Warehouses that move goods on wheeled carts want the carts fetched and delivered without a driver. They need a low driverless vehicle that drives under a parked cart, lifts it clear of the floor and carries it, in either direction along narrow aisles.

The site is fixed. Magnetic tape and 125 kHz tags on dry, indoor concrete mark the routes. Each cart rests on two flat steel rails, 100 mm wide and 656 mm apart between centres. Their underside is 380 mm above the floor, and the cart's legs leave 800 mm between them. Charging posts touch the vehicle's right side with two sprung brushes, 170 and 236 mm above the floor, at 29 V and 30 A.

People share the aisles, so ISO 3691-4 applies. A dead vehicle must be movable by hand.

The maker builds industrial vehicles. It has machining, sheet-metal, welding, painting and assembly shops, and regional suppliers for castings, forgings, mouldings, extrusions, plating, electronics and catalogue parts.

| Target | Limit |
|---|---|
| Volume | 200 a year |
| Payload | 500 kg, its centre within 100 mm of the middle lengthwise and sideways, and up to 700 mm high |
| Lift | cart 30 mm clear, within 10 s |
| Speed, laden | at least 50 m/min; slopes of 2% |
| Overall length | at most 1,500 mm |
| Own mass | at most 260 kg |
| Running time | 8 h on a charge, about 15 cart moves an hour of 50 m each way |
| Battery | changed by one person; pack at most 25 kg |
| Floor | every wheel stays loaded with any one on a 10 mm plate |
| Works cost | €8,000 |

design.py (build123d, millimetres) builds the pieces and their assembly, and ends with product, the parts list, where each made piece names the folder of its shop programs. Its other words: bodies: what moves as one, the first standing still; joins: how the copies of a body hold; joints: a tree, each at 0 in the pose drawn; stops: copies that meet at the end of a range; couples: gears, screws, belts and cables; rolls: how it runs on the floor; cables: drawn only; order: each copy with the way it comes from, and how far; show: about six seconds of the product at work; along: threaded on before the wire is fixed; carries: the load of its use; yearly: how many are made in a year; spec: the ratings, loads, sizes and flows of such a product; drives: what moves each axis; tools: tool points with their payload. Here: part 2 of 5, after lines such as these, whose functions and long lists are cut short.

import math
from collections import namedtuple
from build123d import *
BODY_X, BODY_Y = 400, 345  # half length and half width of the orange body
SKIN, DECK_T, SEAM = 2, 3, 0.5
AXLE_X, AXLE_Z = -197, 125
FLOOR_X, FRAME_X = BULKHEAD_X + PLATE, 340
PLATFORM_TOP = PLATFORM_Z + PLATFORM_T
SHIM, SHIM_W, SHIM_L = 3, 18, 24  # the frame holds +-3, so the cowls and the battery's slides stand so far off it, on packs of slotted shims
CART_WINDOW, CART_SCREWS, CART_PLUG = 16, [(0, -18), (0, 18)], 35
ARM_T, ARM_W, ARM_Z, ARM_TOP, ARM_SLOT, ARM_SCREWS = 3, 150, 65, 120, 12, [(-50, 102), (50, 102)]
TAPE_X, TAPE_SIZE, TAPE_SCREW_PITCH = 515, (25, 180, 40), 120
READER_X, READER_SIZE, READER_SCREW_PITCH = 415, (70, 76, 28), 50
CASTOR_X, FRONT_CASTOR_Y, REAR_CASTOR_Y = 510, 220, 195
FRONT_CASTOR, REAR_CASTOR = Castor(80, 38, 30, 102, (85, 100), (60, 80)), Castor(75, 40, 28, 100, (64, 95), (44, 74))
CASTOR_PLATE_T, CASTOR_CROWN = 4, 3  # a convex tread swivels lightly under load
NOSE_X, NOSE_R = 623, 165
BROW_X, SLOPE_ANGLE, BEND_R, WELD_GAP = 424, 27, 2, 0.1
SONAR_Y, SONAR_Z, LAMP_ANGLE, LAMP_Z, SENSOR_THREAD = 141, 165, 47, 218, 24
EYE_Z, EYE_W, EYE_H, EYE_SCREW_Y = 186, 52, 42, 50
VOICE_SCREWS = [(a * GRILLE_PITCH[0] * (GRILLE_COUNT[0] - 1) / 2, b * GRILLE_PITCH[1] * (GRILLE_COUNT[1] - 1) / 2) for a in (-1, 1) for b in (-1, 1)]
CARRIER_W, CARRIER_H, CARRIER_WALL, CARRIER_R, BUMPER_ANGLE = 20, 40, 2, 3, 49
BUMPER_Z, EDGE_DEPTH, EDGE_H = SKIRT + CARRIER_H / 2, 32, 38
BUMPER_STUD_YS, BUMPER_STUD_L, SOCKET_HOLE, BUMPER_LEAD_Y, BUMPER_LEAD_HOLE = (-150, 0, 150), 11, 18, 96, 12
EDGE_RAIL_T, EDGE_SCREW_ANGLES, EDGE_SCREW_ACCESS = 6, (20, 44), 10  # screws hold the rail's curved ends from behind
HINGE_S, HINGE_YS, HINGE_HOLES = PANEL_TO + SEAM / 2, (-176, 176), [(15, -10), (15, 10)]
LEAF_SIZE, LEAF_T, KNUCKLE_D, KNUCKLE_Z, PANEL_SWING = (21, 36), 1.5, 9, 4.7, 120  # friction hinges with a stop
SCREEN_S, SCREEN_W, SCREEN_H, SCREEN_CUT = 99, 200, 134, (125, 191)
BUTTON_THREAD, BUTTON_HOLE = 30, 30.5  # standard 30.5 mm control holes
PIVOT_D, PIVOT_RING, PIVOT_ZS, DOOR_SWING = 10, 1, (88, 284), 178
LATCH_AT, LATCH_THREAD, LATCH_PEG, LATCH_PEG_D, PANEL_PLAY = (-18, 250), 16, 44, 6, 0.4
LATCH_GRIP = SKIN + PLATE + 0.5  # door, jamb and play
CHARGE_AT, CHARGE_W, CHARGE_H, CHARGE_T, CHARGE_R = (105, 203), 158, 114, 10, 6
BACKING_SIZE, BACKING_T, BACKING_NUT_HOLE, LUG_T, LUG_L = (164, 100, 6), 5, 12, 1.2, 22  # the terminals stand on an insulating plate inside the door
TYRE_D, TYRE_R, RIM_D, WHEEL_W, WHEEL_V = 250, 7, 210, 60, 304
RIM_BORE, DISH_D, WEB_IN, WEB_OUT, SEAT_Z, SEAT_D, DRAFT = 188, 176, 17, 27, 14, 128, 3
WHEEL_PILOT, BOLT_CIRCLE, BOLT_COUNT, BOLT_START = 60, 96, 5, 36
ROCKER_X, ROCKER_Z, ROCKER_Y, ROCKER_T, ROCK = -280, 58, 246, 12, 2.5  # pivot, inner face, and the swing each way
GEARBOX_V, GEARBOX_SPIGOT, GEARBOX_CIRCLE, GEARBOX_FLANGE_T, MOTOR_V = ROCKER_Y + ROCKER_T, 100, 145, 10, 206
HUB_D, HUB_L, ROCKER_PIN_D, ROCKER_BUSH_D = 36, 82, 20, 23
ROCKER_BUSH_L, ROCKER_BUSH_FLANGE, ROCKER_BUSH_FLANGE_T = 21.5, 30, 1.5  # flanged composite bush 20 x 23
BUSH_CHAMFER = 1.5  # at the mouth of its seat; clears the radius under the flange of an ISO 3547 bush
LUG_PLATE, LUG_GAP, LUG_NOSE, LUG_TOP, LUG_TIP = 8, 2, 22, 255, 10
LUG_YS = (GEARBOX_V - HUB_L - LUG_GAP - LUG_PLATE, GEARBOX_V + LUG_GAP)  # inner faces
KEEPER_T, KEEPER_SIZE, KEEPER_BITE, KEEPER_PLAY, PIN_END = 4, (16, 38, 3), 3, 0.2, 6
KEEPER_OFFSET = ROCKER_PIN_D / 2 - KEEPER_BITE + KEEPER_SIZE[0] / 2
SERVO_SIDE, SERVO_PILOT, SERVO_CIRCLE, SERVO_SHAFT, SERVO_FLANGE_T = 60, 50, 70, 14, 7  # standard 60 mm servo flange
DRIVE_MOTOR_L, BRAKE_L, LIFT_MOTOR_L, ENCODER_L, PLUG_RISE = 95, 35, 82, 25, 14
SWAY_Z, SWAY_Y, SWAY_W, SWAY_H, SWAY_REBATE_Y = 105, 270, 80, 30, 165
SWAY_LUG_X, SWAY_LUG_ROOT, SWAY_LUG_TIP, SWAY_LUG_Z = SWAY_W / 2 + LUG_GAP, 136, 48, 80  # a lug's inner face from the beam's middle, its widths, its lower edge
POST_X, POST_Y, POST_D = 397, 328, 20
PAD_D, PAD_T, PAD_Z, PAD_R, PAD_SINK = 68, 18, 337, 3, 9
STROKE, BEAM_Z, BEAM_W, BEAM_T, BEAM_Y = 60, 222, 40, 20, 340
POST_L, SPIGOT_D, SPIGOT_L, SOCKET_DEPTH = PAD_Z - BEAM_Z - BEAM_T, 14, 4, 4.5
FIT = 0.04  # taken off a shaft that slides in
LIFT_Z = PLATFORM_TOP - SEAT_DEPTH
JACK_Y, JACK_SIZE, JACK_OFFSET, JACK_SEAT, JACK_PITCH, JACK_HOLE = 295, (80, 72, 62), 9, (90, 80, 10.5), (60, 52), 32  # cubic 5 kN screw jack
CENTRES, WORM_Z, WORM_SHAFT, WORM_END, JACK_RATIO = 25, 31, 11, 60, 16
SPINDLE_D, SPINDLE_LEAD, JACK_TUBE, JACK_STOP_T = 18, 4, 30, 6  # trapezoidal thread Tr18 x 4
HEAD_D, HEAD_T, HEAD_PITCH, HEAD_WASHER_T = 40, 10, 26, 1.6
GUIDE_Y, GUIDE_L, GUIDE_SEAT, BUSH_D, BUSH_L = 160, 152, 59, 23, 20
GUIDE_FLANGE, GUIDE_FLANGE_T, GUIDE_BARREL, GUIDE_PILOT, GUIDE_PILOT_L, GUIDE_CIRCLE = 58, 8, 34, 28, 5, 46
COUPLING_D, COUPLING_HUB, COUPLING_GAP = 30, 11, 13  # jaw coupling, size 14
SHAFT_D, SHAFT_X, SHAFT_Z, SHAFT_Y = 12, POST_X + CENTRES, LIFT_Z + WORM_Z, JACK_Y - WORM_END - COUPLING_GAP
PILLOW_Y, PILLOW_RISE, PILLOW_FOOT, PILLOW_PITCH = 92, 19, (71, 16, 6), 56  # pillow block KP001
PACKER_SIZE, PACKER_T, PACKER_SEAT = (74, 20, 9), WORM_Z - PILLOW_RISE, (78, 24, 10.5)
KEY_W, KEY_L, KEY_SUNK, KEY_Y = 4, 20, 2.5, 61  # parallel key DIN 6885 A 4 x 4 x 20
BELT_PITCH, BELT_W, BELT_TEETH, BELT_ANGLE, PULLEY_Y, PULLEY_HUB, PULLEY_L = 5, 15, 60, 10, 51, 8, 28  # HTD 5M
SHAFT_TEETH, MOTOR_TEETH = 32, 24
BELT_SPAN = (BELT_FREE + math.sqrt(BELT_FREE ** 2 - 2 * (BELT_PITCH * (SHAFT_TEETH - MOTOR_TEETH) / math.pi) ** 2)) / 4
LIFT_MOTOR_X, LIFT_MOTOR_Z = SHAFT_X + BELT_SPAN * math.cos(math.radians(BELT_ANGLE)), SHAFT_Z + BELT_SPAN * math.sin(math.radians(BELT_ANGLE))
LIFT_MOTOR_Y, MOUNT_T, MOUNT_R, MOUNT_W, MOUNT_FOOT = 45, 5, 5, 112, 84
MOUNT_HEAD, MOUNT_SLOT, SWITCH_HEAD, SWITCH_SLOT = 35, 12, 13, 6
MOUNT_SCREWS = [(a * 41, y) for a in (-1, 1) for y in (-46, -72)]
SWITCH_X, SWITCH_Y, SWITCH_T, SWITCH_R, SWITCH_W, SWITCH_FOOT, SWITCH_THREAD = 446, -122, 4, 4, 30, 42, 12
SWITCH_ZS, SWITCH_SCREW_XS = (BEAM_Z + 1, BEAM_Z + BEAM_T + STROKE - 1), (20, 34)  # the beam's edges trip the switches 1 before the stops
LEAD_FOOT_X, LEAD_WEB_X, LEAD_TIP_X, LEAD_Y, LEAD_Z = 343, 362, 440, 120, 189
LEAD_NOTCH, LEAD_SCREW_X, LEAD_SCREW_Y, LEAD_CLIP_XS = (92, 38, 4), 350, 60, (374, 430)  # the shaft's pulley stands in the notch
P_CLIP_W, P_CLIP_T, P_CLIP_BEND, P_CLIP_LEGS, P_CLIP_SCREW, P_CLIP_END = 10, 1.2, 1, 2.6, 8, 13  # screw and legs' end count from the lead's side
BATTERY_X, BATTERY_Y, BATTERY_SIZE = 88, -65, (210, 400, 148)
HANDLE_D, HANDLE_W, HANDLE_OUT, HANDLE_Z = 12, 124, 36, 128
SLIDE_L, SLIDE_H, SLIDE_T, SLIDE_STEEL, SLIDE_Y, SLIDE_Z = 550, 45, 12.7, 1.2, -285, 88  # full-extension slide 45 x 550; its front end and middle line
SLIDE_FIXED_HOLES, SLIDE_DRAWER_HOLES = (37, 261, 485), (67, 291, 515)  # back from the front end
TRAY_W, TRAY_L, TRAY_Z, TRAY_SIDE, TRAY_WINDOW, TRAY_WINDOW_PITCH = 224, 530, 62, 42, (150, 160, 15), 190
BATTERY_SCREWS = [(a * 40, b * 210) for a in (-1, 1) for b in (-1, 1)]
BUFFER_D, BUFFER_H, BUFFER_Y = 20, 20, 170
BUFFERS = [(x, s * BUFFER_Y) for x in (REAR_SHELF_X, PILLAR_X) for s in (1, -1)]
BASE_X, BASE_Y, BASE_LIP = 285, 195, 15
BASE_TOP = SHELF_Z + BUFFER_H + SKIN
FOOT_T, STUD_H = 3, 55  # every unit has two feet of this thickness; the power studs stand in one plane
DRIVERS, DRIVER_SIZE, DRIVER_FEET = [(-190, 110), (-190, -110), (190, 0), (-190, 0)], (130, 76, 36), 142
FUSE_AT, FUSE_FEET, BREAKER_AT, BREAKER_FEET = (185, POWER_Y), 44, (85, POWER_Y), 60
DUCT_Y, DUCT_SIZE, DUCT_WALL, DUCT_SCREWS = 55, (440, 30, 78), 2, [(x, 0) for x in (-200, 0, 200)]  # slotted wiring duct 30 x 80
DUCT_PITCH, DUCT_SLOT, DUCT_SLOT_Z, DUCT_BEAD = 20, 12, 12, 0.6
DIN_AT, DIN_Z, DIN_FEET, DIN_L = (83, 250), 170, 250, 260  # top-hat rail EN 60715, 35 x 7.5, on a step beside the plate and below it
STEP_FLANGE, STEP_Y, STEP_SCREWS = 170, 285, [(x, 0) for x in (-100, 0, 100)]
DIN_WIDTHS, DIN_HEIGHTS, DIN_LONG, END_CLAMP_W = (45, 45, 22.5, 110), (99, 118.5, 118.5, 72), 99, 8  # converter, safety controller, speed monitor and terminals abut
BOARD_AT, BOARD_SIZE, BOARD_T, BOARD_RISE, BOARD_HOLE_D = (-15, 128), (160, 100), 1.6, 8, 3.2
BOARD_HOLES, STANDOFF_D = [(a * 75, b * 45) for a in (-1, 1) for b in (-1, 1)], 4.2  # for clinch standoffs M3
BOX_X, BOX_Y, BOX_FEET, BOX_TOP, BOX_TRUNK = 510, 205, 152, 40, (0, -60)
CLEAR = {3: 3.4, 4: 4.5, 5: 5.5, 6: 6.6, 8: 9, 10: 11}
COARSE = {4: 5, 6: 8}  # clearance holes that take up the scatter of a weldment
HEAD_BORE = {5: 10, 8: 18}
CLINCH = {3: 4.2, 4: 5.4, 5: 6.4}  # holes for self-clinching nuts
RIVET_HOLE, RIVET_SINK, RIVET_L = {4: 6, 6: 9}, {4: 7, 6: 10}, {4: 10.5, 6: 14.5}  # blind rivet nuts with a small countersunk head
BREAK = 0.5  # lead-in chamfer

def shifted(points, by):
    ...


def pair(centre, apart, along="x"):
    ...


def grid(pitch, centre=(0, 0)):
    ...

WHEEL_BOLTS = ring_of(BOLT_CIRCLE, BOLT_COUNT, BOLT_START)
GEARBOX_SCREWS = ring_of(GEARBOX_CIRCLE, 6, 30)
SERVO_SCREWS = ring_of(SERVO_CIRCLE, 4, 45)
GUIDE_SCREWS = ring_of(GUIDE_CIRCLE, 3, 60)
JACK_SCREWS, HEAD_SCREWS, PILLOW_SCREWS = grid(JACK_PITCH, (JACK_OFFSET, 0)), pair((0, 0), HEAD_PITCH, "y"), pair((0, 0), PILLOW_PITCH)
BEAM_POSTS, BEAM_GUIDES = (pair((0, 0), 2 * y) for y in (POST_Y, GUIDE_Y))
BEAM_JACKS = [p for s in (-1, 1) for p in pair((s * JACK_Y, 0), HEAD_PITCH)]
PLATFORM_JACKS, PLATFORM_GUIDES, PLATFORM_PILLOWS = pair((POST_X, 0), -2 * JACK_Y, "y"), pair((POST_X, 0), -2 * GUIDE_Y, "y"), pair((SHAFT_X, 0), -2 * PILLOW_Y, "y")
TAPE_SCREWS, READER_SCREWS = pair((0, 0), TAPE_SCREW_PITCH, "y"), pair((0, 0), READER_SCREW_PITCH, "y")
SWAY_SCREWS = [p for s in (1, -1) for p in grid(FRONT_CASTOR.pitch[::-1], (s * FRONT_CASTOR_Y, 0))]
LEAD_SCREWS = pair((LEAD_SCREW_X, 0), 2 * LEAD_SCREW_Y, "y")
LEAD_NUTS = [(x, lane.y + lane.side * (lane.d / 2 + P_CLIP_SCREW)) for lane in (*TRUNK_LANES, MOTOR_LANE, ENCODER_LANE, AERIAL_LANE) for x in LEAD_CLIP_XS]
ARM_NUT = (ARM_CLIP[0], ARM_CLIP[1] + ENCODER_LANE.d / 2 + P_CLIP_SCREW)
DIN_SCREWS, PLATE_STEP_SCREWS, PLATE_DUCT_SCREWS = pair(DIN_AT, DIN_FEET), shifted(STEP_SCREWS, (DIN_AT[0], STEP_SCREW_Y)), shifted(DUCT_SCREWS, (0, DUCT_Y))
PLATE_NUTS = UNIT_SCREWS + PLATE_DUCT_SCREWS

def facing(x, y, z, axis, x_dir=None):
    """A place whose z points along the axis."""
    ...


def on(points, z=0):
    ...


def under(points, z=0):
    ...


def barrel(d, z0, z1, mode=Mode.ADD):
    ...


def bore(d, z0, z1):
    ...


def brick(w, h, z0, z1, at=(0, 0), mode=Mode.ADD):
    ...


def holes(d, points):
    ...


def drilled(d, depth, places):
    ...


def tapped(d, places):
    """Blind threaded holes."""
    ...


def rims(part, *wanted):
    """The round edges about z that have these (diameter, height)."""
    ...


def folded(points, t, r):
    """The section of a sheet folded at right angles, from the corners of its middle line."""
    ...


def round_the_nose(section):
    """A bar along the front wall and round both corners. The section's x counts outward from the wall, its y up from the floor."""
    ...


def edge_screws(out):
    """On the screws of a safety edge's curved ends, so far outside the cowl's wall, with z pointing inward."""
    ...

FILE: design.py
def make_castor_beam():  # x runs along the beam, y along its pin
    with BuildPart() as beam:
        Box(2 * SWAY_Y, SWAY_W, SWAY_H)
        for s in (1, -1):
            brick(2 * (SWAY_Y - SWAY_REBATE_Y), SWAY_W, -SWAY_H / 2, FRONT_CASTOR.high - SWAY_Z, (s * SWAY_Y, 0), Mode.SUBTRACT)
        with Locations(facing(0, 0, 0, (0, 1, 0))):
            bore(ROCKER_BUSH_D, -SWAY_W / 2, SWAY_W / 2)
        chamfer(beam.edges().filter_by(GeomType.CIRCLE), BUSH_CHAMFER)
        drilled(8, SWAY_H, on(SWAY_SCREWS, SWAY_H / 2))
    return beam.part


# ---------------------------------------------------------------- lift

def make_bearing_packer():
    with BuildPart() as packer:
        with BuildSketch():
            RectangleRounded(*PACKER_SIZE)
            holes(CLEAR[6], PILLOW_SCREWS)
        extrude(amount=PACKER_T)
    return packer.part


def make_lift_beam():  # x runs along the beam
    with BuildPart() as beam:
        brick(2 * BEAM_Y, BEAM_W, 0, BEAM_T)
        drilled(CLEAR[8], BEAM_T, on(BEAM_POSTS + BEAM_GUIDES, BEAM_T))
        drilled(COARSE[6], BEAM_T, on(BEAM_JACKS, BEAM_T))  # the spindles find their own place before they are screwed tight
        drilled(SPIGOT_D, SOCKET_DEPTH, on(BEAM_POSTS, BEAM_T) + under(BEAM_GUIDES))
    return beam.part


def make_post():
    length, spigot = POST_L, SPIGOT_D - 2 * FIT
    with BuildPart() as post:
        barrel(spigot, -SPIGOT_L, length + SPIGOT_L)
        barrel(POST_D, 0, length)
        chamfer(rims(post, (spigot, -SPIGOT_L), (spigot, length + SPIGOT_L), (POST_D, 0), (POST_D, length)), BREAK)
        tapped(8, on([(0, 0)], length + SPIGOT_L) + under([(0, 0)], -SPIGOT_L))
    return post.part


def make_pad():
    with BuildPart() as pad:
        barrel(PAD_D, 0, PAD_T)
        fillet(pad.edges().filter_by(GeomType.CIRCLE), PAD_R)
        bore(CLEAR[8], 0, PAD_T)
        bore(SPIGOT_D, 0, SOCKET_DEPTH)
        bore(HEAD_BORE[8], PAD_T - PAD_SINK, PAD_T)
    return pad.part


def make_guide_shaft():
    d, spigot = POST_D - FIT, SPIGOT_D - 2 * FIT
    with BuildPart() as shaft:
        barrel(d, -GUIDE_L, 0)
        barrel(spigot, 0, SPIGOT_L)
        chamfer(rims(shaft, (d, -GUIDE_L), (d, 0), (spigot, SPIGOT_L)), BREAK)
        tapped(8, on([(0, 0)], SPIGOT_L))
    return shaft.part


def make_guide_housing():  # the beam rests on its top
    top, pilot = BEAM_Z - LIFT_Z, GUIDE_PILOT - FIT
    with BuildPart() as housing:
        barrel(pilot, -GUIDE_PILOT_L, 0)
        barrel(GUIDE_FLANGE, 0, GUIDE_FLANGE_T)
        barrel(GUIDE_BARREL, GUIDE_FLANGE_T, top)
        bore(BUSH_D, -GUIDE_PILOT_L, top)
        chamfer(rims(housing, (pilot, -GUIDE_PILOT_L), (BUSH_D, -GUIDE_PILOT_L), (GUIDE_BARREL, top), (BUSH_D, top)), BREAK)
        drilled(CLEAR[5], GUIDE_FLANGE_T, on(GUIDE_SCREWS, GUIDE_FLANGE_T))
    return housing.part


def make_cross_shaft():  # the keyway opens toward +y
    with BuildPart() as shaft:
        barrel(SHAFT_D - FIT, -SHAFT_Y, SHAFT_Y)
        chamfer(shaft.edges().filter_by(GeomType.CIRCLE), BREAK)
        with BuildSketch(Plane(facing(0, SHAFT_D / 2, KEY_Y, (0, 1, 0)))):
            SlotOverall(KEY_L, KEY_W, rotation=90)
        extrude(amount=-KEY_SUNK, mode=Mode.SUBTRACT)
    return shaft.part


def make_motor_bracket():  # the origin lies on the platform, under the motor's flange
    rise = LIFT_MOTOR_Z - PLATFORM_TOP
    with BuildPart() as bracket:
        extrude(Plane.YZ * folded([(-MOUNT_FOOT, MOUNT_T / 2), (MOUNT_T / 2, MOUNT_T / 2), (MOUNT_T / 2, rise + MOUNT_HEAD)], MOUNT_T, MOUNT_R), MOUNT_W / 2, both=True)
        chamfer(bracket.edges().filter_by(Axis.Y).group_by(Axis.Z)[-1], 15)
        with BuildSketch(Plane.XZ):
            with Locations((0, rise)):
                Circle(SERVO_PILOT / 2 + 0.15)
                with Locations(*SERVO_SCREWS):
                    Circle(5 / 2)
        extrude(amount=-MOUNT_T, mode=Mode.SUBTRACT)
        with BuildSketch():  # slots to tighten the belt
            with Locations(*MOUNT_SCREWS):
                SlotCenterToCenter(MOUNT_SLOT, CLEAR[6])
        extrude(amount=MOUNT_T, mode=Mode.SUBTRACT)
    return bracket.part


def make_switch_bracket():
    with BuildPart() as bracket:
        line = [(SWITCH_FOOT, SWITCH_T / 2), (SWITCH_T / 2, SWITCH_T / 2), (SWITCH_T / 2, SWITCH_ZS[1] - PLATFORM_TOP + SWITCH_HEAD)]
        extrude(Plane.XZ * folded(line, SWITCH_T, SWITCH_R), SWITCH_W / 2, both=True)
        drilled(CLEAR[5], SWITCH_T, on([(x, 0) for x in SWITCH_SCREW_XS], SWITCH_T))
        with BuildSketch(Plane.YZ):
            with Locations(*[(0, z - PLATFORM_TOP) for z in SWITCH_ZS]):
                SlotCenterToCenter(SWITCH_SLOT, SWITCH_THREAD + PANEL_PLAY, rotation=90)
        extrude(amount=SWITCH_T, mode=Mode.SUBTRACT)
    return bracket.part


def make_lead_tray():
    foot, shelf = PLATFORM_TOP + SKIN / 2, LEAD_Z - SKIN / 2
    with BuildPart() as tray:
        extrude(Plane.XZ * folded([(LEAD_FOOT_X, foot), (LEAD_WEB_X, foot), (LEAD_WEB_X, shelf), (LEAD_TIP_X, shelf)], SKIN, BEND_R), LEAD_Y, both=True)
        with BuildSketch(Plane.XY.offset(LEAD_Z)):
            with Locations((LEAD_TIP_X, PULLEY_Y + PULLEY_L / 2)):
                RectangleRounded(*LEAD_NOTCH)
        extrude(amount=-SKIN, mode=Mode.SUBTRACT)
        drilled(CLINCH[4], SKIN, on(LEAD_NUTS, LEAD_Z))
        drilled(CLEAR[5], SKIN, on(LEAD_SCREWS, PLATFORM_TOP + SKIN))
    return tray.part


# ---------------------------------------------------------------- battery tray and electrics

def make_battery_tray():  # the origin lies under the middle of the pack
    side, front = (TRAY_W - SKIN) / 2, SLIDE_Y - BATTERY_Y
    with BuildPart() as tray:
        extrude(Plane.XZ.offset(-front) * folded([(-side, TRAY_SIDE), (-side, SKIN / 2), (side, SKIN / 2), (side, TRAY_SIDE)], SKIN, BEND_R), TRAY_L, dir=(0, 1, 0))
        with BuildSketch():
            with GridLocations(0, TRAY_WINDOW_PITCH, 1, 2):
                RectangleRounded(*TRAY_WINDOW)
        extrude(amount=SKIN, mode=Mode.SUBTRACT)
        drilled(CLINCH[5], SKIN, on(BATTERY_SCREWS, SKIN))
        drilled(CLEAR[4], TRAY_W, [facing(TRAY_W / 2, front + y, SLIDE_Z - TRAY_Z, (1, 0, 0)) for y in SLIDE_DRAWER_HOLES])
    return tray.part


def make_sensor_arm():  # slots set the sensors' height
    tip = TAPE_X + TAPE_SIZE[0] / 2
    with BuildPart() as arm:
        extrude(Plane.XZ * folded([(FLOOR_X + ARM_T / 2, ARM_TOP), (FLOOR_X + ARM_T / 2, ARM_Z + ARM_T / 2), (tip, ARM_Z + ARM_T / 2)], ARM_T, ARM_T), ARM_W / 2, both=True)
        drilled(CLEAR[4], ARM_T, on(shifted(TAPE_SCREWS, (TAPE_X, 0)) + shifted(READER_SCREWS, (READER_X, 0)), ARM_Z + ARM_T))
        drilled(CLINCH[4], ARM_T, on([ARM_NUT], ARM_Z + ARM_T))
        with BuildSketch(Plane.YZ.offset(FLOOR_X)):
            with Locations(*ARM_SCREWS):
                SlotCenterToCenter(ARM_SLOT, CLEAR[6], rotation=90)
        extrude(amount=ARM_T, mode=Mode.SUBTRACT)
    return arm.part


def make_rail_step():  # hangs under the electrical plate's left edge
    flange, web, shelf = BASE_TOP - 1.5 * SKIN, BASE_Y + SKIN / 2, DIN_Z - SKIN / 2
    with BuildPart() as step:
        extrude(Plane.YZ.offset(DIN_AT[0]) * folded([(STEP_FLANGE, flange), (web, flange), (web, shelf), (STEP_Y, shelf)], SKIN, BEND_R), DIN_L / 2 + 6, both=True)
        drilled(CLINCH[4], SKIN, on(PLATE_STEP_SCREWS, BASE_TOP - SKIN) + on(DIN_SCREWS, DIN_Z))
    return step.part


def make_electrical_plate():
    side = BASE_Y - SKIN / 2
    with BuildPart() as plate:
        extrude(Plane.YZ * folded([(-side, BASE_LIP), (-side, -SKIN / 2), (side, -SKIN / 2), (side, BASE_LIP)], SKIN, BEND_R), BASE_X, both=True)
        drilled(CLEAR[6], SKIN, on(BUFFERS))
        drilled(CLEAR[4], SKIN, on(PLATE_STEP_SCREWS))
        drilled(CLINCH[4], SKIN, on(PLATE_NUTS))
        drilled(STANDOFF_D, SKIN, on(shifted(BOARD_HOLES, BOARD_AT)))
    return plate.part


def make_controller_board():
    with BuildPart() as board:
        with BuildSketch():
            Rectangle(*BOARD_SIZE)
            holes(BOARD_HOLE_D, BOARD_HOLES)
        extrude(amount=BOARD_T)
    return board.part


# ---------------------------------------------------------------- bought: fasteners

def hexagon(across, z0, z1, mode=Mode.ADD):
    with BuildSketch(Plane.XY.offset(z0)) as outline:
        RegularPolygon(across / 2, 6, major_radius=False)
    extrude(outline.sketch, z1 - z0, mode=mode)


def ring(inside, outside, height):
    with BuildPart() as part:
        barrel(outside, 0, height)
        bore(inside, 0, height)
    return part.part


def pin(d, length):
    with BuildPart() as part:
        barrel(d, -length, 0)
        chamfer(part.edges().filter_by(GeomType.CIRCLE), 0.1 * d)
    return part.part


def cap_screw(d, length):  # ISO 4762
    head, key = {4: (7, 3), 5: (8.5, 4), 6: (10, 5), 8: (13, 6)}[d]
    with BuildPart() as screw:
        barrel(d, -length, 0)
        barrel(head, 0, d)
        chamfer(rims(screw, (head, d), (d, -length)), 0.1 * d)
        hexagon(key, 0.45 * d, d, Mode.SUBTRACT)
    return screw.part


def button_screw(d, length):  # ISO 7380
    head, high, key = {3: (5.7, 1.65, 2), 4: (7.6, 2.2, 2.5), 5: (9.5, 2.75, 3), 6: (10.5, 3.3, 4)}[d]
    with BuildPart() as screw:
        with BuildSketch(Plane.XZ):
            with BuildLine():
                Polyline((0.65 * key, high), (0, high), (0, -length), (0.4 * d, -length), (d / 2, 0.1 * d - length), (d / 2, 0), (head / 2, 0), (head / 2, 0.15 * high))
                RadiusArc((head / 2, 0.15 * high), (0.65 * key, high), -0.6 * head)
            make_face()
        revolve(axis=Axis.Z)
        hexagon(key, 0.4 * high, high, Mode.SUBTRACT)
    return screw.part


def sunk_screw(length):  # ISO 10642 M4
    with BuildPart() as screw:
        with BuildSketch(Plane.XZ):
            Polygon((0, 0), (0, -length), (1.6, -length), (2, 0.4 - length), (2, -2.48), (4.48, 0), align=None)
        revolve(axis=Axis.Z)
        hexagon(2.5, -1.8, 0, Mode.SUBTRACT)
    return screw.part


def make_wheel_bolt():  # ISO 4017 M10 x 25
    with BuildPart() as bolt:
        barrel(18.5, 0, 6.4)
        chamfer(bolt.edges().filter_by(GeomType.CIRCLE), 1, 1.25)
        hexagon(16, 0, 6.4, Mode.INTERSECT)
        barrel(10, -25, 0)
        chamfer(rims(bolt, (10, -25)), 0.6)
    return bolt.part


def make_set_screw():  # ISO 4026 M5 x 5
    with BuildPart() as screw:
        barrel(5, -5, 0)
        chamfer(rims(screw, (5, -5)), 0.6)
        hexagon(2.5, -2, 0, Mode.SUBTRACT)
    return screw.part


def nut(d, across, height):
    with BuildPart() as part:
        hexagon(across, 0, height)
        bore(d, 0, height)
    return part.part


def clinch_nut(d):
    body, high = {3: (6.3, 1.5), 4: (7.9, 2), 5: (8.7, 2)}[d]
    with BuildPart() as part:
        barrel(CLINCH[d], -0.9, 0)
        barrel(body, 0, high)
        bore(d, -0.9, high)
    return part.part


def rivet_nut(d):  # drawn before its neck is folded to a collar
    with BuildPart() as part:
        barrel(RIVET_SINK[d], -BREAK, 0)
        chamfer(rims(part, (RIVET_SINK[d], -BREAK)), BREAK - 0.01)
        barrel(RIVET_HOLE[d], -RIVET_L[d], 0)
        bore(d, -RIVET_L[d], 0)
        bore(1.2 * d, d + 0.5 - RIVET_L[d], 0)
    return part.part


def make_lock_nut():  # ISO 7040 M6
    with BuildPart() as part:
        add(nut(6, 10, 5.2))
        barrel(9.4, 5.2, 7)
        bore(6, 0, 7)
    return part.part


CLIP_SIDE, CLIP_RISE, CLIP_BORE = 16, 5.5, 6.4


def make_cable_clip():  # the cable runs along x
    with BuildPart() as clip:
        brick(CLIP_SIDE, CLIP_SIDE, 0, 1.5)
        with Locations(facing(0, 0, CLIP_RISE, (1, 0, 0))):
            barrel(CLIP_BORE + 3, -4, 4)
            bore(CLIP_BORE, -4, 4)
    return clip.part


def p_clip(d):  # the cable runs along y, and the screw stands at +x
    loop, bend, end = (d + P_CLIP_T) / 2, P_CLIP_BEND + P_CLIP_T / 2, d / 2 + P_CLIP_END
    centre, lower, upper = d / 2 + P_CLIP_T, P_CLIP_T / 2, P_CLIP_LEGS - P_CLIP_T / 2
    fall = math.degrees(math.asin((centre - upper - bend) / (loop + bend)))
    knee = (loop + bend) * math.cos(math.radians(fall))
    with BuildPart() as clip:
        with BuildLine(Plane.XZ) as band:
            Line((end, lower), (0, lower))
            CenterArc((0, centre), loop, -90, -270 - fall)
            CenterArc((knee, upper + bend), bend, 180 - fall, 90 + fall)
            Line((knee, upper), (end, upper))
        with BuildSketch(Plane(facing(end, 0, lower, (-1, 0, 0)))):
            Rectangle(P_CLIP_W, P_CLIP_T)
        sweep(path=band.line)
        drilled(CLEAR[4], P_CLIP_LEGS, on([(d / 2 + P_CLIP_SCREW, 0)], P_CLIP_LEGS))
        fillet(clip.edges().filter_by(Axis.Z).group_by(Axis.X)[-1], 4)
    return clip.part


def shim_pack(d):  # the slot opens toward +y
    with BuildPart() as pack:
        with BuildSketch():
            with Locations((0, (SHIM_W - SHIM_L) / 2)):
                RectangleRounded(SHIM_W, SHIM_L, 2)
            with Locations((0, SHIM_L / 2)):
                SlotCenterToCenter(SHIM_L, d + 1, rotation=90, mode=Mode.SUBTRACT)
        extrude(amount=SHIM)
    return pack.part


def make_cable_lug():  # the cable leaves along +x
    with BuildPart() as lug:
        with BuildSketch():
            SlotCenterToCenter(8, 12)
        extrude(amount=LUG_T)
        with Locations(facing(0, 0, CLIP_RISE - LUG_T, (1, 0, 0))):
            barrel(8, LUG_L - 13, LUG_L)
        bore(5.3, 0, LUG_T)
    return lug.part


def make_key():
    with BuildPart() as key:
        with BuildSketch():
            SlotOverall(KEY_L, KEY_W, rotation=90)
        extrude(amount=KEY_W)
    return key.part


def cable_bush(hole, sheet):
    with BuildPart() as part:
        barrel(hole + 0.6, -2, sheet)  # squeezed into its hole
        barrel(hole + 6, sheet, sheet + 2)
        bore(hole - 6, -2, sheet + 2)
    return part.part


def make_buffer():
    with BuildPart() as buffer:
        barrel(BUFFER_D, 0, BUFFER_H)
        barrel(6, -18, 0)
        bore(6, BUFFER_H - 8, BUFFER_H)
    return buffer.part


# ---------------------------------------------------------------- bought: running gear

def castor_plate(castor):
    with BuildPart() as plate:
        with BuildSketch():
            RectangleRounded(*castor.plate, 8)
            holes(CLEAR[8], grid(castor.pitch))
        extrude(amount=-CASTOR_PLATE_T)
        barrel(58, -9, -CASTOR_PLATE_T)  # upper ball race
        barrel(12, -18, -9)  # king pin
        barrel(20, -21, -18)
    return plate.part


def castor_axle(castor):
    return facing(-castor.trail, 0, castor.d / 2 - castor.high, (0, 1, 0))


def castor_fork(castor):
    axle, inside = castor.d / 2 - castor.high, castor.w + 8
    with BuildPart() as fork:
        with BuildSketch(Plane.XZ) as leg:
            Polygon((-32, -14), (-castor.trail - 14, axle - 12), (-castor.trail + 8, axle - 12), (32, -20), (32, -14), align=None)
            fillet(leg.vertices().group_by(Axis.Y)[0], 6)
        extrude(amount=inside / 2 + 4, both=True)
        brick(200, inside, -castor.high, -17.9, mode=Mode.SUBTRACT)
        barrel(64, -14, -9.1)  # lower ball race
        bore(12.2, -18, -9)
        with Locations(castor_axle(castor)):
            barrel(10, -inside / 2, inside / 2)
            for s in (1, -1):
                barrel(17, s * (inside / 2 + 4), s * (inside / 2 + 10))
    return fork.part


def castor_wheel(castor):
    shoulder, half = castor.d / 2 - CASTOR_CROWN, castor.w / 2
    with BuildPart() as wheel:
        with BuildSketch(Plane.XZ):
            with BuildLine():
                tread = ThreePointArc((shoulder, -half), (castor.d / 2, 0), (shoulder, half))
                Polyline(tread @ 1, (0, half), (0, -half), tread @ 0)
            make_face()
        revolve(axis=Axis.Z)
        fillet(rims(wheel, (2 * shoulder, half), (2 * shoulder, -half)), 3)
        for s in (1, -1):
            bore(0.7 * castor.d, s * 10, s * castor.w / 2)
        Cylinder(15, castor.w + 7.6)
        Hole(5.1)
    return wheel.part


def make_rocker_bush():
    with BuildPart() as bush:
        barrel(ROCKER_BUSH_D, ROCKER_BUSH_FLANGE_T - ROCKER_BUSH_L, 0)
        barrel(ROCKER_BUSH_FLANGE, 0, ROCKER_BUSH_FLANGE_T)
        bore(ROCKER_PIN_D, -ROCKER_BUSH_L, ROCKER_BUSH_FLANGE_T)
    return bush.part


SEAT_V = WHEEL_V + SEAT_Z
OUTPUT_D, OUTPUT_T, HUB_BEARING_D, HUB_BEARING_W = 80, 13, 100, 10  # paired angular contact bearings 71816
HUB_SEAL_V = SEAT_V - OUTPUT_T - 1 - HUB_BEARING_W
SEAL_LIP_D, SEAL_RIM_D = OUTPUT_D - 1.8, HUB_BEARING_D + 0.4  # free sizes: the lip is stretched over the shaft, the rim pressed into the bore
HUB_BEARING_VS = [HUB_SEAL_V - k * (HUB_BEARING_W + 1) for k in (2, 1)]


def make_gearbox_case():
    with BuildPart() as case:
        barrel(90, MOTOR_V, ROCKER_Y)
        barrel(GEARBOX_SPIGOT - FIT, ROCKER_Y, GEARBOX_V)
        barrel(160, GEARBOX_V, GEARBOX_V + GEARBOX_FLANGE_T)
        barrel(128, GEARBOX_V, SEAT_V - OUTPUT_T - 1)
        bore(SERVO_PILOT, MOTOR_V, MOTOR_V + 4)
        bore(22, MOTOR_V, ROCKER_Y)
        bore(32, MOTOR_V + 5.9, ROCKER_Y - 5.9)
        bore(OUTPUT_D + 4, ROCKER_Y - 4, SEAT_V)
        bore(HUB_BEARING_D, HUB_BEARING_VS[0], SEAT_V)
        drilled(CLEAR[8], GEARBOX_FLANGE_T, on(GEARBOX_SCREWS, GEARBOX_V + GEARBOX_FLANGE_T))
        drilled(5, 12, under(SERVO_SCREWS, MOTOR_V))
    return case.part


def make_hub_seal():  # shaft seal 80 x 100 x 10, form A; its air side is at z = 0
    r, h, w = SEAL_LIP_D / 2, (SEAL_RIM_D - SEAL_LIP_D) / 2, HUB_BEARING_W
    rim = [(0.93, 0), (1, 0.1), (1, 0.9), (0.93, 1), (0.76, 1), (0.72, 0.95), (0.72, 0.28)]
    lip = [(0.3, 0.28), (0.25, 0.42), (0.3, 0.56), (0.3, 0.76), (0.36, 0.8), (0.36, 0.88), (0.3, 0.95), (0.23, 0.95), (0, 0.72), (0.205, 0.28), (0.22, 0)]
    with BuildPart() as seal:
        with BuildSketch(Plane.XZ):
            with BuildLine():
                Polyline(*[(r + a * h, b * w) for a, b in rim], *[(r + a * w, b * w) for a, b in lip], close=True)
            make_face()
            with Locations((r + 0.34 * w, 0.66 * w)):
                Circle(0.07 * w)  # garter spring
        revolve(axis=Axis.Z)
    return seal.part


def make_gearbox_output():
    with BuildPart() as output:
        barrel(OUTPUT_D, ROCKER_Y - 2, SEAT_V)
        barrel(120, SEAT_V - OUTPUT_T, SEAT_V)
        barrel(WHEEL_PILOT - FIT, SEAT_V, WHEEL_V + WEB_OUT + 2)
        chamfer(rims(output, (WHEEL_PILOT - FIT, WHEEL_V + WEB_OUT + 2)), 1)
        bore(16, ROCKER_Y - 2, GEARBOX_V)
        drilled(10, OUTPUT_T, on(WHEEL_BOLTS, SEAT_V))
    return output.part


def make_gearbox_input():
    with BuildPart() as sun:
        barrel(31.8, MOTOR_V + 6, ROCKER_Y - 6)
        barrel(15.8, ROCKER_Y - 6, GEARBOX_V - 1)
        bore(SERVO_SHAFT, MOTOR_V, MOTOR_V + 31)
        brick(5, 9.3, MOTOR_V, MOTOR_V + 31, (0, 9.3 / 2), Mode.SUBTRACT)
    return sun.part


def servo_can(z0, z1):
    with BuildSketch(Plane.XY.offset(z0)) as outline:
        Rectangle(SERVO_SIDE, SERVO_SIDE)
        chamfer(outline.vertices(), 18)
    extrude(outline.sketch, z1 - z0)


def servo_case(length):
    with BuildPart() as case:
        with BuildSketch():
            RectangleRounded(SERVO_SIDE, SERVO_SIDE, 3)
            holes(CLEAR[5], SERVO_SCREWS)
        extrude(amount=-SERVO_FLANGE_T)
        servo_can(-length, -SERVO_FLANGE_T)
        barrel(SERVO_PILOT - FIT, 0, 3)
        brick(18, PLUG_RISE, -36, -14, (0, (SERVO_SIDE + PLUG_RISE) / 2))  # keyed plug: three phases and earth
        bore(SERVO_SHAFT + 0.1, -length, 3)
        bore(33, 12 - length, -15)
    return case.part


def servo_rotor(length, tail):
    with BuildPart() as rotor:
        barrel(SERVO_SHAFT, -length - tail - 8, 30)
        barrel(32, 12.1 - length, -15.1)
        brick(5, 4, 6, 26, (0, SERVO_SHAFT / 2))  # key
    return rotor.part


def make_servo_brake():
    with BuildPart() as brake:
        servo_can(-BRAKE_L, 0)
        brick(18, PLUG_RISE, -BRAKE_L / 2 - 6, -BRAKE_L / 2 + 6, (0, (SERVO_SIDE + PLUG_RISE) / 2))  # the coil's plug
        bore(SERVO_SHAFT + 0.1, -BRAKE_L, 0)
    return brake.part

def make_servo_encoder():
    with BuildPart() as encoder:
        servo_can(-ENCODER_L, 0)
        brick(18, PLUG_RISE, 3 - ENCODER_L, -3, (0, (SERVO_SIDE + PLUG_RISE) / 2))
        bore(SERVO_SHAFT + 0.1, -10, 0)
    return encoder.part


SPINDLE_TOP = BEAM_Z - LIFT_Z
SPINDLE_END, WHEEL_D, WORM_D, JACK_TAP = -STROKE - JACK_STOP_T, 34, 15, 16
NIPPLE = facing(JACK_OFFSET + JACK_SIZE[0] / 2, 0, JACK_SIZE[2] - 10, (1, 0, 0))


def make_jack_case():  # sealed and filled with grease; the tube under it encloses the spindle
    long, wide, high = JACK_SIZE
    with BuildPart() as case:
        brick(long, wide, 0, high, (JACK_OFFSET, 0))
        chamfer(case.edges().filter_by(Axis.Z), 3)
        barrel(JACK_TUBE, SPINDLE_END - 6, 0)
        barrel(JACK_TUBE + 8, high, high + 8)  # wiper
        bore(JACK_TUBE - 3, SPINDLE_END - 4, 0)
        bore(SPINDLE_D + 0.1, 0, high + 8)
        bore(WHEEL_D + 0.2, 10, high - 10)
        with Locations(facing(CENTRES, 0, WORM_Z, (0, 1, 0))):
            bore(WORM_D + 0.1, 8 - wide / 2, wide / 2 - 8)
            bore(WORM_SHAFT + 0.1, -wide / 2, wide / 2)
        drilled(8, JACK_TAP, under(JACK_SCREWS))
        with Locations(NIPPLE):  # greases the spindle and its nut
            barrel(8, 0, 3)
            barrel(6.5, 3, 10)
    return case.part


def make_jack_wheel():  # worm wheel and nut
    with BuildPart() as wheel:
        barrel(WHEEL_D, 10.1, JACK_SIZE[2] - 10.1)
        bore(SPINDLE_D + 0.1, 0, JACK_SIZE[2])
    return wheel.part


def make_jack_worm():
    half = JACK_SIZE[1] / 2
    with BuildPart() as worm:
        barrel(WORM_SHAFT, -half, WORM_END)
        barrel(WORM_D, 8.1 - half, half - 8.1)
        brick(KEY_W, 3, WORM_END - 18, WORM_END - 2, (0, WORM_SHAFT / 2))  # key
    return worm.part


def make_jack_spindle():
    with BuildPart() as spindle:
        barrel(SPINDLE_D, SPINDLE_END, SPINDLE_TOP)
        barrel(JACK_TUBE - 5, SPINDLE_END, -STROKE)  # travel stop
        barrel(HEAD_D, SPINDLE_TOP - HEAD_T, SPINDLE_TOP)
        drilled(6, HEAD_T, on(HEAD_SCREWS, SPINDLE_TOP))
    return spindle.part


def make_coupling():  # keyed on the worm, clamped on the cross shaft: let go, it lets one jack be wound level with the other
    end = COUPLING_GAP + COUPLING_HUB
    with BuildPart() as coupling:
        barrel(COUPLING_D, -COUPLING_HUB, 0)
        barrel(COUPLING_D - 1, 0, COUPLING_GAP)  # jaws and spider
        barrel(COUPLING_D, COUPLING_GAP, end)
        bore(WORM_SHAFT, -COUPLING_HUB, 0)
        brick(KEY_W, 4, -COUPLING_HUB, 0, (0, WORM_SHAFT / 2), Mode.SUBTRACT)
        bore(SHAFT_D - FIT, COUPLING_GAP, end)
        brick(COUPLING_D, 1, COUPLING_GAP, end, (COUPLING_D / 2, 0), Mode.SUBTRACT)
        with Locations(facing(10.5, 0, end - COUPLING_HUB / 2, (0, 1, 0))):
            bore(6, 5, COUPLING_D)
            barrel(3, -1, 1)  # clamp screw
            barrel(5.5, 5, 8)
    return coupling.part


PILLOW_AXIS, PILLOW_RACE, PILLOW_COLLAR, PILLOW_GRUB = facing(0, 0, PILLOW_RISE, (0, 1, 0)), 18, 22, 10


def make_pillow_block():
    with BuildPart() as block:
        with BuildSketch():
            RectangleRounded(*PILLOW_FOOT[:2], 3)
            holes(7, PILLOW_SCREWS)
        extrude(amount=PILLOW_FOOT[2])
        brick(2 * PILLOW_RISE - 4, 12, 0, PILLOW_RISE)
        with Locations(PILLOW_AXIS):
            Cylinder(PILLOW_RISE - 0.5, 12)
            Cylinder(PILLOW_RACE / 2 + 0.05, PILLOW_FOOT[1], mode=Mode.SUBTRACT)
            Cylinder(PILLOW_RACE / 2 + 2.05, 6.1, mode=Mode.SUBTRACT)
    return block.part


def make_pillow_ring():  # inner ring with its balls, and the collar for its grub screw
    with BuildPart() as inner:
        barrel(PILLOW_RACE, -6, PILLOW_GRUB)
        barrel(PILLOW_RACE + 4, -3, 3)
        barrel(PILLOW_COLLAR, PILLOW_GRUB - 3.5, PILLOW_GRUB + 3.5)
        bore(SHAFT_D, -6, PILLOW_GRUB + 3.5)
        drilled(5, PILLOW_COLLAR / 2, [facing(0, -PILLOW_COLLAR / 2, PILLOW_GRUB, (0, -1, 0))])
    return inner.part


PITCH_LINE, TOOTH_LINE = 0.57, 1.15  # the belt's cords lie so far outside a pulley's tips and the middles of its teeth


def pitch_radius(teeth):
    return teeth * BELT_PITCH / (2 * math.pi)


def pulley(teeth, shaft, key_w, key_top):
    r = pitch_radius(teeth)
    with BuildPart() as part:
        with BuildSketch(Plane.XY.offset(PULLEY_HUB)):
            Circle(r - PITCH_LINE)
            with PolarLocations(r - TOOTH_LINE, teeth, 180 / teeth - BELT_ANGLE):
                Circle(1.6, mode=Mode.SUBTRACT)
        extrude(amount=PULLEY_L - PULLEY_HUB)
        barrel(28, 0, PULLEY_HUB)
        for z in (PULLEY_HUB, PULLEY_L - 1.5):
            barrel(round(2 * r + 4), z, z + 1.5)
        bore(shaft, 0, PULLEY_L)
        brick(key_w, key_top, 0, PULLEY_L, (0, key_top / 2), Mode.SUBTRACT)
        drilled(5, 14, [facing(0, 14, PULLEY_HUB / 2, (0, 1, 0))])
    return part.part


BELT_LEAN = math.asin((pitch_radius(SHAFT_TEETH) - pitch_radius(MOTOR_TEETH)) / BELT_SPAN)  # of its straight runs
BELT_WRAP, BELT_RUN = pitch_radius(SHAFT_TEETH) * (math.pi / 2 + BELT_LEAN), BELT_SPAN * math.cos(BELT_LEAN)


def on_belt(along, out, side=1):
    """So far along the belt's cords from behind the shaft's pulley, and so far outside them."""
    big, small = pitch_radius(SHAFT_TEETH), pitch_radius(MOTOR_TEETH)
    run = min(max(along - BELT_WRAP, 0), BELT_RUN) / BELT_RUN
    turn = min(along, BELT_WRAP) / big + max(along - BELT_WRAP - BELT_RUN, 0) / small
    r = big + (small - big) * run + out
    return BELT_SPAN * run - r * math.cos(turn), side * r * math.sin(turn)


def belt_face(out):
    leave, land, half = BELT_WRAP, BELT_WRAP + BELT_RUN, BELT_TEETH * BELT_PITCH / 2
    with BuildSketch() as face:
        with BuildLine():
            ThreePointArc(on_belt(leave, out, -1), on_belt(0, out), on_belt(leave, out))
            ThreePointArc(on_belt(land, out), on_belt(half, out), on_belt(land, out, -1))
            for side in (1, -1):
                Line(on_belt(leave, out, side), on_belt(land, out, side))
        make_face()
    return face.sketch


def make_belt():
    with BuildPart() as belt:
        with BuildSketch():
            add(belt_face(1.2))
            add(belt_face(-PITCH_LINE), mode=Mode.SUBTRACT)
            with Locations(*[on_belt((k + 0.5) * BELT_PITCH, -TOOTH_LINE, side) for k in range(BELT_TEETH // 2) for side in (1, -1)]):
                Circle(1.45)
        extrude(amount=BELT_W / 2, both=True)
    return belt.part


SLIDE_HALF = SLIDE_L / 2  # each of a slide's two stages runs so far


def slide_rail(high, web, lip, front):
    """A channel from y = 0 at the front to the back; z counts from the runner."""
    inward = 1 if lip > web else -1
    with BuildPart() as rail:
        brick(high, SLIDE_L - front, web, lip, (0, (SLIDE_L + front) / 2))
        brick(high - 2 * SLIDE_STEEL, 2 * SLIDE_L, web + inward * SLIDE_STEEL, lip - inward * SLIDE_STEEL, mode=Mode.SUBTRACT)
        brick(high - 5 * SLIDE_STEEL, 2 * SLIDE_L, web + inward * SLIDE_STEEL, lip, mode=Mode.SUBTRACT)
    return rail.part


def slide_holes(d, distances):
    drilled(d, SLIDE_T, on([(0, y) for y in distances], SLIDE_T))


def make_slide_outer():
    with BuildPart() as rail:
        add(slide_rail(SLIDE_H, 0, 10.9, 0))
        brick(SLIDE_H - 2 * SLIDE_STEEL, 2, SLIDE_STEEL, 3.5, (0, SLIDE_L - 1))  # in-stop
        for s in (1, -1):
            brick(4, 2, SLIDE_STEEL, 3.5, (s * 12, SLIDE_HALF - 9))  # out-stops
        slide_holes(CLEAR[4], SLIDE_FIXED_HOLES)
    return rail.part


def make_slide_middle():  # with its rows of balls
    with BuildPart() as rail:
        add(slide_rail(SLIDE_H - 2 * SLIDE_STEEL - 0.2, 3.6, 9.6, 0))
        for s in (1, -1):
            brick(4, 6, SLIDE_STEEL + 0.1, 3.6, (s * 12, SLIDE_L - 5))  # run between the outer rail's stops
            brick(4, 2, 4.8, 7, (s * 12, SLIDE_HALF - 9))
            brick(4, 2, 4.8, 7, (s * 12, SLIDE_L - 1))
        slide_holes(9, SLIDE_FIXED_HOLES)
    return rail.part


def make_slide_inner():
    with BuildPart() as rail:
        add(slide_rail(SLIDE_H - 8 * SLIDE_STEEL, SLIDE_T, 7.1, 0))
        for s in (1, -1):
            brick(2.2, SLIDE_L, 7.1, 8.3, (s * (SLIDE_H / 2 - 2 * SLIDE_STEEL - 1.3), SLIDE_HALF))  # the inner rows of balls
            brick(4, 6, 4.9, SLIDE_T - SLIDE_STEEL, (s * 12, SLIDE_L - 5))  # run between the middle rail's stops
        brick(16, 16, SLIDE_T - 4, SLIDE_T, (0, -8))  # lever of the lock
        with Locations(*[(0, y) for y in SLIDE_DRAWER_HOLES]):
            barrel(7, SLIDE_T - 4, SLIDE_T)
        slide_holes(4, SLIDE_DRAWER_HOLES)
        slide_holes(9, SLIDE_FIXED_HOLES)
    return rail.part


# ---------------------------------------------------------------- bought: fittings, controls and sensors

def make_pivot_pin():
    with BuildPart() as half:
        barrel(PIVOT_D, -20, -PIVOT_RING / 2)
        fillet(rims(half, (PIVOT_D, -20)), 3.6)
        barrel(5.5, -PIVOT_RING / 2, 14)
    return half.part


def make_pivot_cap():
    with BuildPart() as half:
        barrel(PIVOT_D, PIVOT_RING / 2, 20)
        fillet(rims(half, (PIVOT_D, 20)), 3.6)
        bore(5.7, 0, 15)
    return half.part


def hinge_leaf(side, knuckles):
    (wide, long), heel = LEAF_SIZE, KNUCKLE_D / 2 + 1
    with BuildPart() as leaf:
        brick(wide - heel, long, 0, LEAF_T, (side * (wide + heel) / 2, 0))
        fillet(leaf.edges().filter_by(Axis.Z).group_by(Axis.X)[::side][-1], 3)
        drilled(CLEAR[3], LEAF_T, on([(side * u, v) for u, v in HINGE_HOLES], LEAF_T))
        for k in knuckles:
            length = long / 3 - 0.2 * (k == 0)
            brick(heel, length, 0, LEAF_T, (side * heel / 2, k * long / 3))
            with Locations(facing(0, k * long / 3, KNUCKLE_Z, (0, 1, 0))):
                Cylinder(KNUCKLE_D / 2, length)
        if side < 0:  # the stop, which lands on the fixed leaf
            with Locations(Pos(0, 0, KNUCKLE_Z) * Rot(0, -PANEL_SWING, 0) * Pos(0, 0, -KNUCKLE_Z)):
                brick(heel + 2.5, long / 3 - 0.2, LEAF_T, LEAF_T + 3, ((heel + 2.5) / 2, 0))
        with Locations(facing(0, 0, KNUCKLE_Z, (0, 1, 0))):  # the pin is fast in the outer knuckles, and the middle one grips it
            Cylinder(2.5, long, mode=Mode.ADD if side > 0 else Mode.SUBTRACT)
    return leaf.part


def make_latch_case():
    with BuildPart() as case:
        with BuildSketch():
            with Locations((0, -21)):
                RectangleRounded(26, 72, 4)
        extrude(amount=4)
        barrel(LATCH_THREAD, 0.1 - LATCH_GRIP, 0)
        with Locations((0, -LATCH_PEG)):
            barrel(LATCH_PEG_D, -4, 0)
        bore(9.1, -10, 4)
    return case.part


def make_latch_handle():
    with BuildPart() as handle:
        with BuildSketch(Plane.XY.offset(4.1)):
            with Locations((0, -21)):
                RectangleRounded(16, 60, 4)
        extrude(amount=4)
        barrel(13, 4.1, 9.5)  # lock barrel
        brick(1.5, 7, 7, 10, mode=Mode.SUBTRACT)
        barrel(9, -LATCH_GRIP, 4.1)
    return handle.part


def make_latch_cam():
    with BuildPart() as cam:
        with BuildSketch():
            with Locations((-13, 0)):
                RectangleRounded(46, 18, 4)
        extrude(amount=-3)
        hexagon(10, -7, -3)
    return cam.part


def edge_rail_section():  # the rubber's lips close behind its head
    with BuildSketch() as section:
        with Locations((CARRIER_W + 2, BUMPER_Z)):
            Rectangle(4, 14)
        with Locations((CARRIER_W + EDGE_RAIL_T - 1, BUMPER_Z)):
            Rectangle(2, 24)
    return section.sketch


def make_edge_rail():
    with BuildPart() as rail:
        add(round_the_nose(edge_rail_section()))
        with Locations(*[facing(NOSE_X + CARRIER_W, y, BUMPER_Z, (1, 0, 0)) for y in BUMPER_STUD_YS]):
            barrel(6, -BUMPER_STUD_L, 0)
        drilled(4, EDGE_RAIL_T + 2, edge_screws(CARRIER_W - 1))  # steel inserts
    return rail.part


def make_safety_edge():
    with BuildSketch() as section:
        with Locations((CARRIER_W + EDGE_DEPTH / 2, BUMPER_Z - 2)):
            Rectangle(EDGE_DEPTH, EDGE_H)
        fillet(section.vertices().group_by(Axis.X)[-1], 12)
        add(edge_rail_section(), mode=Mode.SUBTRACT)
    return round_the_nose(section.sketch)


BUTTON_BACK, SCREEN_BACK, SENSOR_BACK, GAUGE_BACK, AERIAL_BACK, DOCK_BACK, EYE_BACK, VOICE_BACK, SWITCH_L = 48, 32, 32, 34, 14, 14, 45, 32, 50


def make_button_body():
    with BuildPart() as body:
        barrel(37, 0, 11)
        fillet(rims(body, (37, 11)), 2)
        barrel(BUTTON_THREAD, -14, 0)
        barrel(28, -BUTTON_BACK, -14)  # contact blocks
    return body.part


def make_button_cap():
    with BuildPart() as cap:
        barrel(31, 11, 18)
        fillet(rims(cap, (31, 18)), 2.5)
    return cap.part


def make_selector_knob():
    with BuildPart() as knob:
        barrel(33, 11, 17)
        brick(36, 11, 17, 30)
        fillet(knob.edges().group_by(Axis.Z)[-1], 2.5)
    return knob.part


def make_stop_head():
    with BuildPart() as head:
        barrel(28, 11, 28)
        barrel(50, 28, 43)
        fillet(rims(head, (50, 43)), 9)
        fillet(rims(head, (50, 28)), 2)
    return head.part


def make_screen_case():
    with BuildPart() as case:
        brick(SCREEN_H, SCREEN_W, 0, 6)
        fillet(case.edges().filter_by(Axis.Z), 3)
        chamfer(case.edges().group_by(Axis.Z)[-1], 1.5)
        brick(SCREEN_CUT[0] - 1.5, SCREEN_CUT[1] - 1.5, -SCREEN_BACK, 0)
        brick(80, 126, 4.5, 6, (-3, 0), Mode.SUBTRACT)
        drilled(6, 0.6, on([(47, 0)], 6))  # power lamp
    return case.part


def make_screen_glass():
    with BuildPart() as glass:
        brick(80, 126, 4.5, 5.5, (-3, 0))
    return glass.part


def make_screen_clamp():
    with BuildPart() as clamp:
        brick(90, 8, -SKIN - 10, -SKIN, (0, (SCREEN_CUT[1] - 1.5) / 2 + 4))
    return clamp.part


def make_gauge():
    with BuildPart() as gauge:
        with BuildSketch() as bezel:
            Polygon((0, -38), (21, -25), (21, 25), (0, 38), (-21, 25), (-21, -25), align=None)
            fillet(bezel.vertices(), 4)
        extrude(amount=5)
        brick(16, 36, 4, 5, mode=Mode.SUBTRACT)
        barrel(BUTTON_THREAD, -GAUGE_BACK, 0)
    return gauge.part


def make_aerial():
    with BuildPart() as aerial:
        barrel(SWITCH_THREAD, -AERIAL_BACK, 0)
        barrel(18, 0, 6)
        barrel(9, 6, 48)
        fillet(rims(aerial, (9, 48)), 3)
    return aerial.part


def panel_sensor(flange, high):
    with BuildPart() as sensor:
        barrel(flange, 0, high)
        fillet(rims(sensor, (flange, high)), 0.6 * high)
        barrel(SENSOR_THREAD, -SENSOR_BACK, 0)
    return sensor.part


def make_dock_sensor():
    with BuildPart() as sensor:
        brick(22, 16, 0, 3)
        fillet(sensor.edges().filter_by(Axis.Z), 2)
        barrel(SWITCH_THREAD, -DOCK_BACK, 0)
    return sensor.part


def make_eye_case():
    with BuildPart() as case:
        brick(70, 50, -EYE_BACK, 0)
        brick(2 * EYE_SCREW_Y + 14, 16, -8, 0)
        drilled(4, 8, on(pair((0, 0), 2 * EYE_SCREW_Y)))
    return case.part


def make_eye_lens():
    with BuildPart() as lens:
        with BuildSketch():
            RectangleRounded(EYE_W - 10, EYE_H - 6, 14)
        extrude(amount=3)
        fillet(lens.edges().group_by(Axis.Z)[-1], 2)
    return lens.part


def make_voice_unit():
    with BuildPart() as unit:
        brick(172, 68, -VOICE_BACK, 0)
        drilled(58, 5, on(pair((0, 0), 76)))  # two loudspeakers
        drilled(3, 8, on(VOICE_SCREWS))
    return unit.part


def floor_sensor(size, screws):
    with BuildPart() as sensor:
        brick(*size[:2], -size[2], 0)
        fillet(sensor.edges().filter_by(Axis.Z), 3)
        drilled(4, 8, on(screws))
    return sensor.part


def make_cart_sensor():
    with BuildPart() as sensor:
        brick(20, 50, -DECK_T - 16, -DECK_T)
        barrel(CART_WINDOW, -DECK_T, 0)
        with Locations(facing(0, 0, -DECK_T - 8, (1, 0, 0))):  # M8 plug
            barrel(10, 0, CART_PLUG)
        drilled(4, 10, on(CART_SCREWS, -DECK_T))
    return sensor.part


# ---------------------------------------------------------------- bought: electrics

def footed(size, feet, along="y", studs=(), plugs=()):
    """A case on two feet, with power studs or plugs on its top."""
    with BuildPart() as unit:
        brick(*size[:2], 0, size[2])
        fillet(unit.edges().filter_by(Axis.Z), 4)
        brick(*((feet + 10, 16) if along == "x" else (16, feet + 10)), 0, FOOT_T)
        drilled(CLEAR[4], FOOT_T, on(pair((0, 0), feet, along), FOOT_T))
        for at in studs:
            with Locations(at):
                barrel(12, size[2], size[2] + 5)
                barrel(6, size[2], STUD_H)
        for at in plugs:
            with Locations(at):
                barrel(14, size[2], BOX_TOP)
    return unit.part


FUSE_STUDS, CONTROL_FUSE_STUDS, BREAKER_STUDS = pair((0, 0), 52), pair((0, 0), 40), pair((0, 0), 40)
CONTACTOR_STUDS, DISTRIBUTOR_STUDS = pair((0, 0), 24), pair((0, -45), 30)
SWITCHGEAR_H, DISTRIBUTOR_H, RADIO_W, RADIO_H = 40, 35, 56, 25


def make_breaker():
    with BuildPart() as breaker:
        add(footed((64, 46, SWITCHGEAR_H), BREAKER_FEET, studs=BREAKER_STUDS))
        brick(12, 16, 24, 32, (-20, -31))  # its handle faces the door
    return breaker.part


def make_servo_driver():
    with BuildPart() as driver:
        add(footed(DRIVER_SIZE, DRIVER_FEET, "x"))
        with Locations((0, 0, DRIVER_SIZE[2])), GridLocations(0, 8, 1, 8):  # fins
            Box(60, 4, 12, mode=Mode.SUBTRACT)
    return driver.part


def make_din_rail():
    with BuildPart() as rail:
        with BuildSketch(Plane.XZ):
            Polygon((0, 0), (13.5, 0), (13.5, 6.5), (17.5, 6.5), (17.5, 7.5), (12.5, 7.5), (12.5, 1), (0, 1), align=None)
            mirror(about=Plane.YZ)
        extrude(amount=DIN_L / 2, both=True)
        drilled(CLEAR[4], 1, on(pair((0, 0), DIN_FEET, "y"), 1))
    return rail.part


def make_duct():
    long, wide, high = DUCT_SIZE
    with BuildPart() as duct:
        brick(long, wide, 0, high)
        brick(long, wide + 2 * DUCT_BEAD, high - 1.5, high)
        brick(long, wide - 2 * DUCT_WALL, DUCT_WALL, high, mode=Mode.SUBTRACT)
        with GridLocations(DUCT_PITCH, 0, long // DUCT_PITCH, 1):
            brick(DUCT_SLOT, 2 * wide, DUCT_SLOT_Z, high, mode=Mode.SUBTRACT)
        drilled(CLEAR[4], DUCT_WALL, on(DUCT_SCREWS, DUCT_WALL))
    return duct.part


def make_duct_lid():  # its lips snap under the beads on the duct's fingers
    long, wide, high = DUCT_SIZE
    with BuildPart() as lid:
        brick(long, wide + 2 * DUCT_WALL, high - 3, high + DUCT_WALL)
        brick(long, wide + 2 * DUCT_BEAD, high - 1.5, high, mode=Mode.SUBTRACT)
        brick(long, wide, high - 3, high, mode=Mode.SUBTRACT)
        chamfer([e for e in lid.edges().filter_by(Axis.X).group_by(Axis.Z)[0] if abs(e.center().Y) < wide / 2 + DUCT_BEAD], 1)
    return lid.part


def rail_unit(width, high, long=DIN_LONG):
    with BuildPart() as unit:
        brick(long, width, 4, high)
        brick(35, width, 6.5, 7.5, mode=Mode.SUBTRACT)  # its clip grips the rail's flanges
        brick(30, width, 4, 6.5, mode=Mode.SUBTRACT)
    return unit.part


PLUG_W, PLUG_ZS, PLUG_OUT, PLUG_IN = 50, (50, 90), 30, 20


def make_battery():
    face = BATTERY_SIZE[1] / 2
    with BuildPart() as pack:
        brick(*BATTERY_SIZE[:2], 0, BATTERY_SIZE[2])
        fillet(pack.edges().filter_by(Axis.Z), 8)
        brick(110, BATTERY_SIZE[1] + 40, 0, FOOT_T)
        drilled(CLEAR[5], FOOT_T, on(BATTERY_SCREWS, FOOT_T))
        for s in (1, -1):  # a handle at each end
            with BuildLine():
                FilletPolyline(*[(a * HANDLE_W / 2, s * (face + out), HANDLE_Z) for a, out in ((-1, 0), (-1, HANDLE_OUT), (1, HANDLE_OUT), (1, 0))], radius=HANDLE_D)
            with BuildSketch(Plane((-HANDLE_W / 2, s * face, HANDLE_Z), z_dir=(0, s, 0))):
                Circle(HANDLE_D / 2)
            sweep()
        brick(PLUG_W + 0.4, 2 * PLUG_IN, PLUG_ZS[0] - 0.2, PLUG_ZS[1] + 0.2, (0, -face), Mode.SUBTRACT)  # its socket
    return pack.part


def make_battery_plug():
    with BuildPart() as plug:
        brick(PLUG_W, PLUG_OUT + PLUG_IN, *PLUG_ZS, (0, (PLUG_IN - PLUG_OUT - BATTERY_SIZE[1]) / 2))
        fillet(plug.edges().filter_by(Axis.Y), 4)
    return plug.part


# ---------------------------------------------------------------- places

ENDS = [Pos(), Rot(0, 0, 180)]  # front, rear
DRIVES = [facing(AXLE_X, 0, AXLE_Z, (0, s, 0), (-s, 0, 0)) for s in (1, -1)]  # left, right
DOOR = facing(0, -BODY_Y, 0, (0, -1, 0))
CHARGER, LATCH = DOOR * Pos(*CHARGE_AT), DOOR * Pos(*LATCH_AT)
FRONT = facing(NOSE_X, 0, 0, (1, 0, 0))
BASE = Pos(0, 0, BASE_TOP)
BATTERY = Pos(BATTERY_X, BATTERY_Y, TRAY_Z + SKIN)
ALONG_Y = Rot(0, 0, 90)
DIN = Pos(*DIN_AT, DIN_Z) * Rot(0, 0, -90)


def at_ends(*places):
    return [end * p for end in ENDS for p in places]


def at_drives(*places):
    return [drive * p for drive in DRIVES for p in places]


def within(outer, inner):
    return [a * b for a in outer for b in inner]


def copies(piece, places):
    return [place * piece for place in places]


def across(y, x=SHAFT_X, z=SHAFT_Z):
    """On a shaft of the lift, with z to the left and y up."""
    return facing(x, y, z, (0, 1, 0), (-1, 0, 0))


def on_edge(y, t):
    """A plate of this thickness that stands along the vehicle, so far out on the left and on the right."""
    return [facing(0, max(s * y, s * (y + t)), 0, (0, -1, 0)) for s in (1, -1)]


def hub_ends(axes, face, length):
    return within(axes, on([(0, 0)], face) + under([(0, 0)], face - length))


ROCKERS = [facing(ROCKER_X, 0, ROCKER_Z, (0, s, 0), (0, 0, -s)) for s in (1, -1)]  # z outward, y aft
SWAY_AXIS = facing(CASTOR_X, 0, SWAY_Z, (1, 0, 0))
PINS = [*within(ROCKERS, [Pos(0, 0, LUG_YS[0])]), facing(CASTOR_X + SWAY_LUG_X + LUG_PLATE, 0, SWAY_Z, (-1, 0, 0))]  # of the rockers and the castor beam
KEEPERS = within(PINS, [Pos(0, KEEPER_OFFSET, -KEEPER_T) * ALONG_Y])
JACKS, GUIDES, PACKERS = (at_ends(*on(points, LIFT_Z)) for points in (PLATFORM_JACKS, PLATFORM_GUIDES, PLATFORM_PILLOWS))
WORMS = at_ends(*[facing(SHAFT_X, s * JACK_Y, SHAFT_Z, (0, -s, 0), (-1, 0, 0)) for s in (1, -1)])
PILLOWS = within(PACKERS, [Pos(0, 0, PACKER_T)])
POSTS = at_ends(*on(pair((POST_X, 0), -2 * POST_Y, "y")))
LIFT_MOTORS = at_ends(across(LIFT_MOTOR_Y, LIFT_MOTOR_X, LIFT_MOTOR_Z))
LIFT_SWITCHES = at_ends(*[facing(SWITCH_X, SWITCH_Y, z, (1, 0, 0)) for z in SWITCH_ZS])
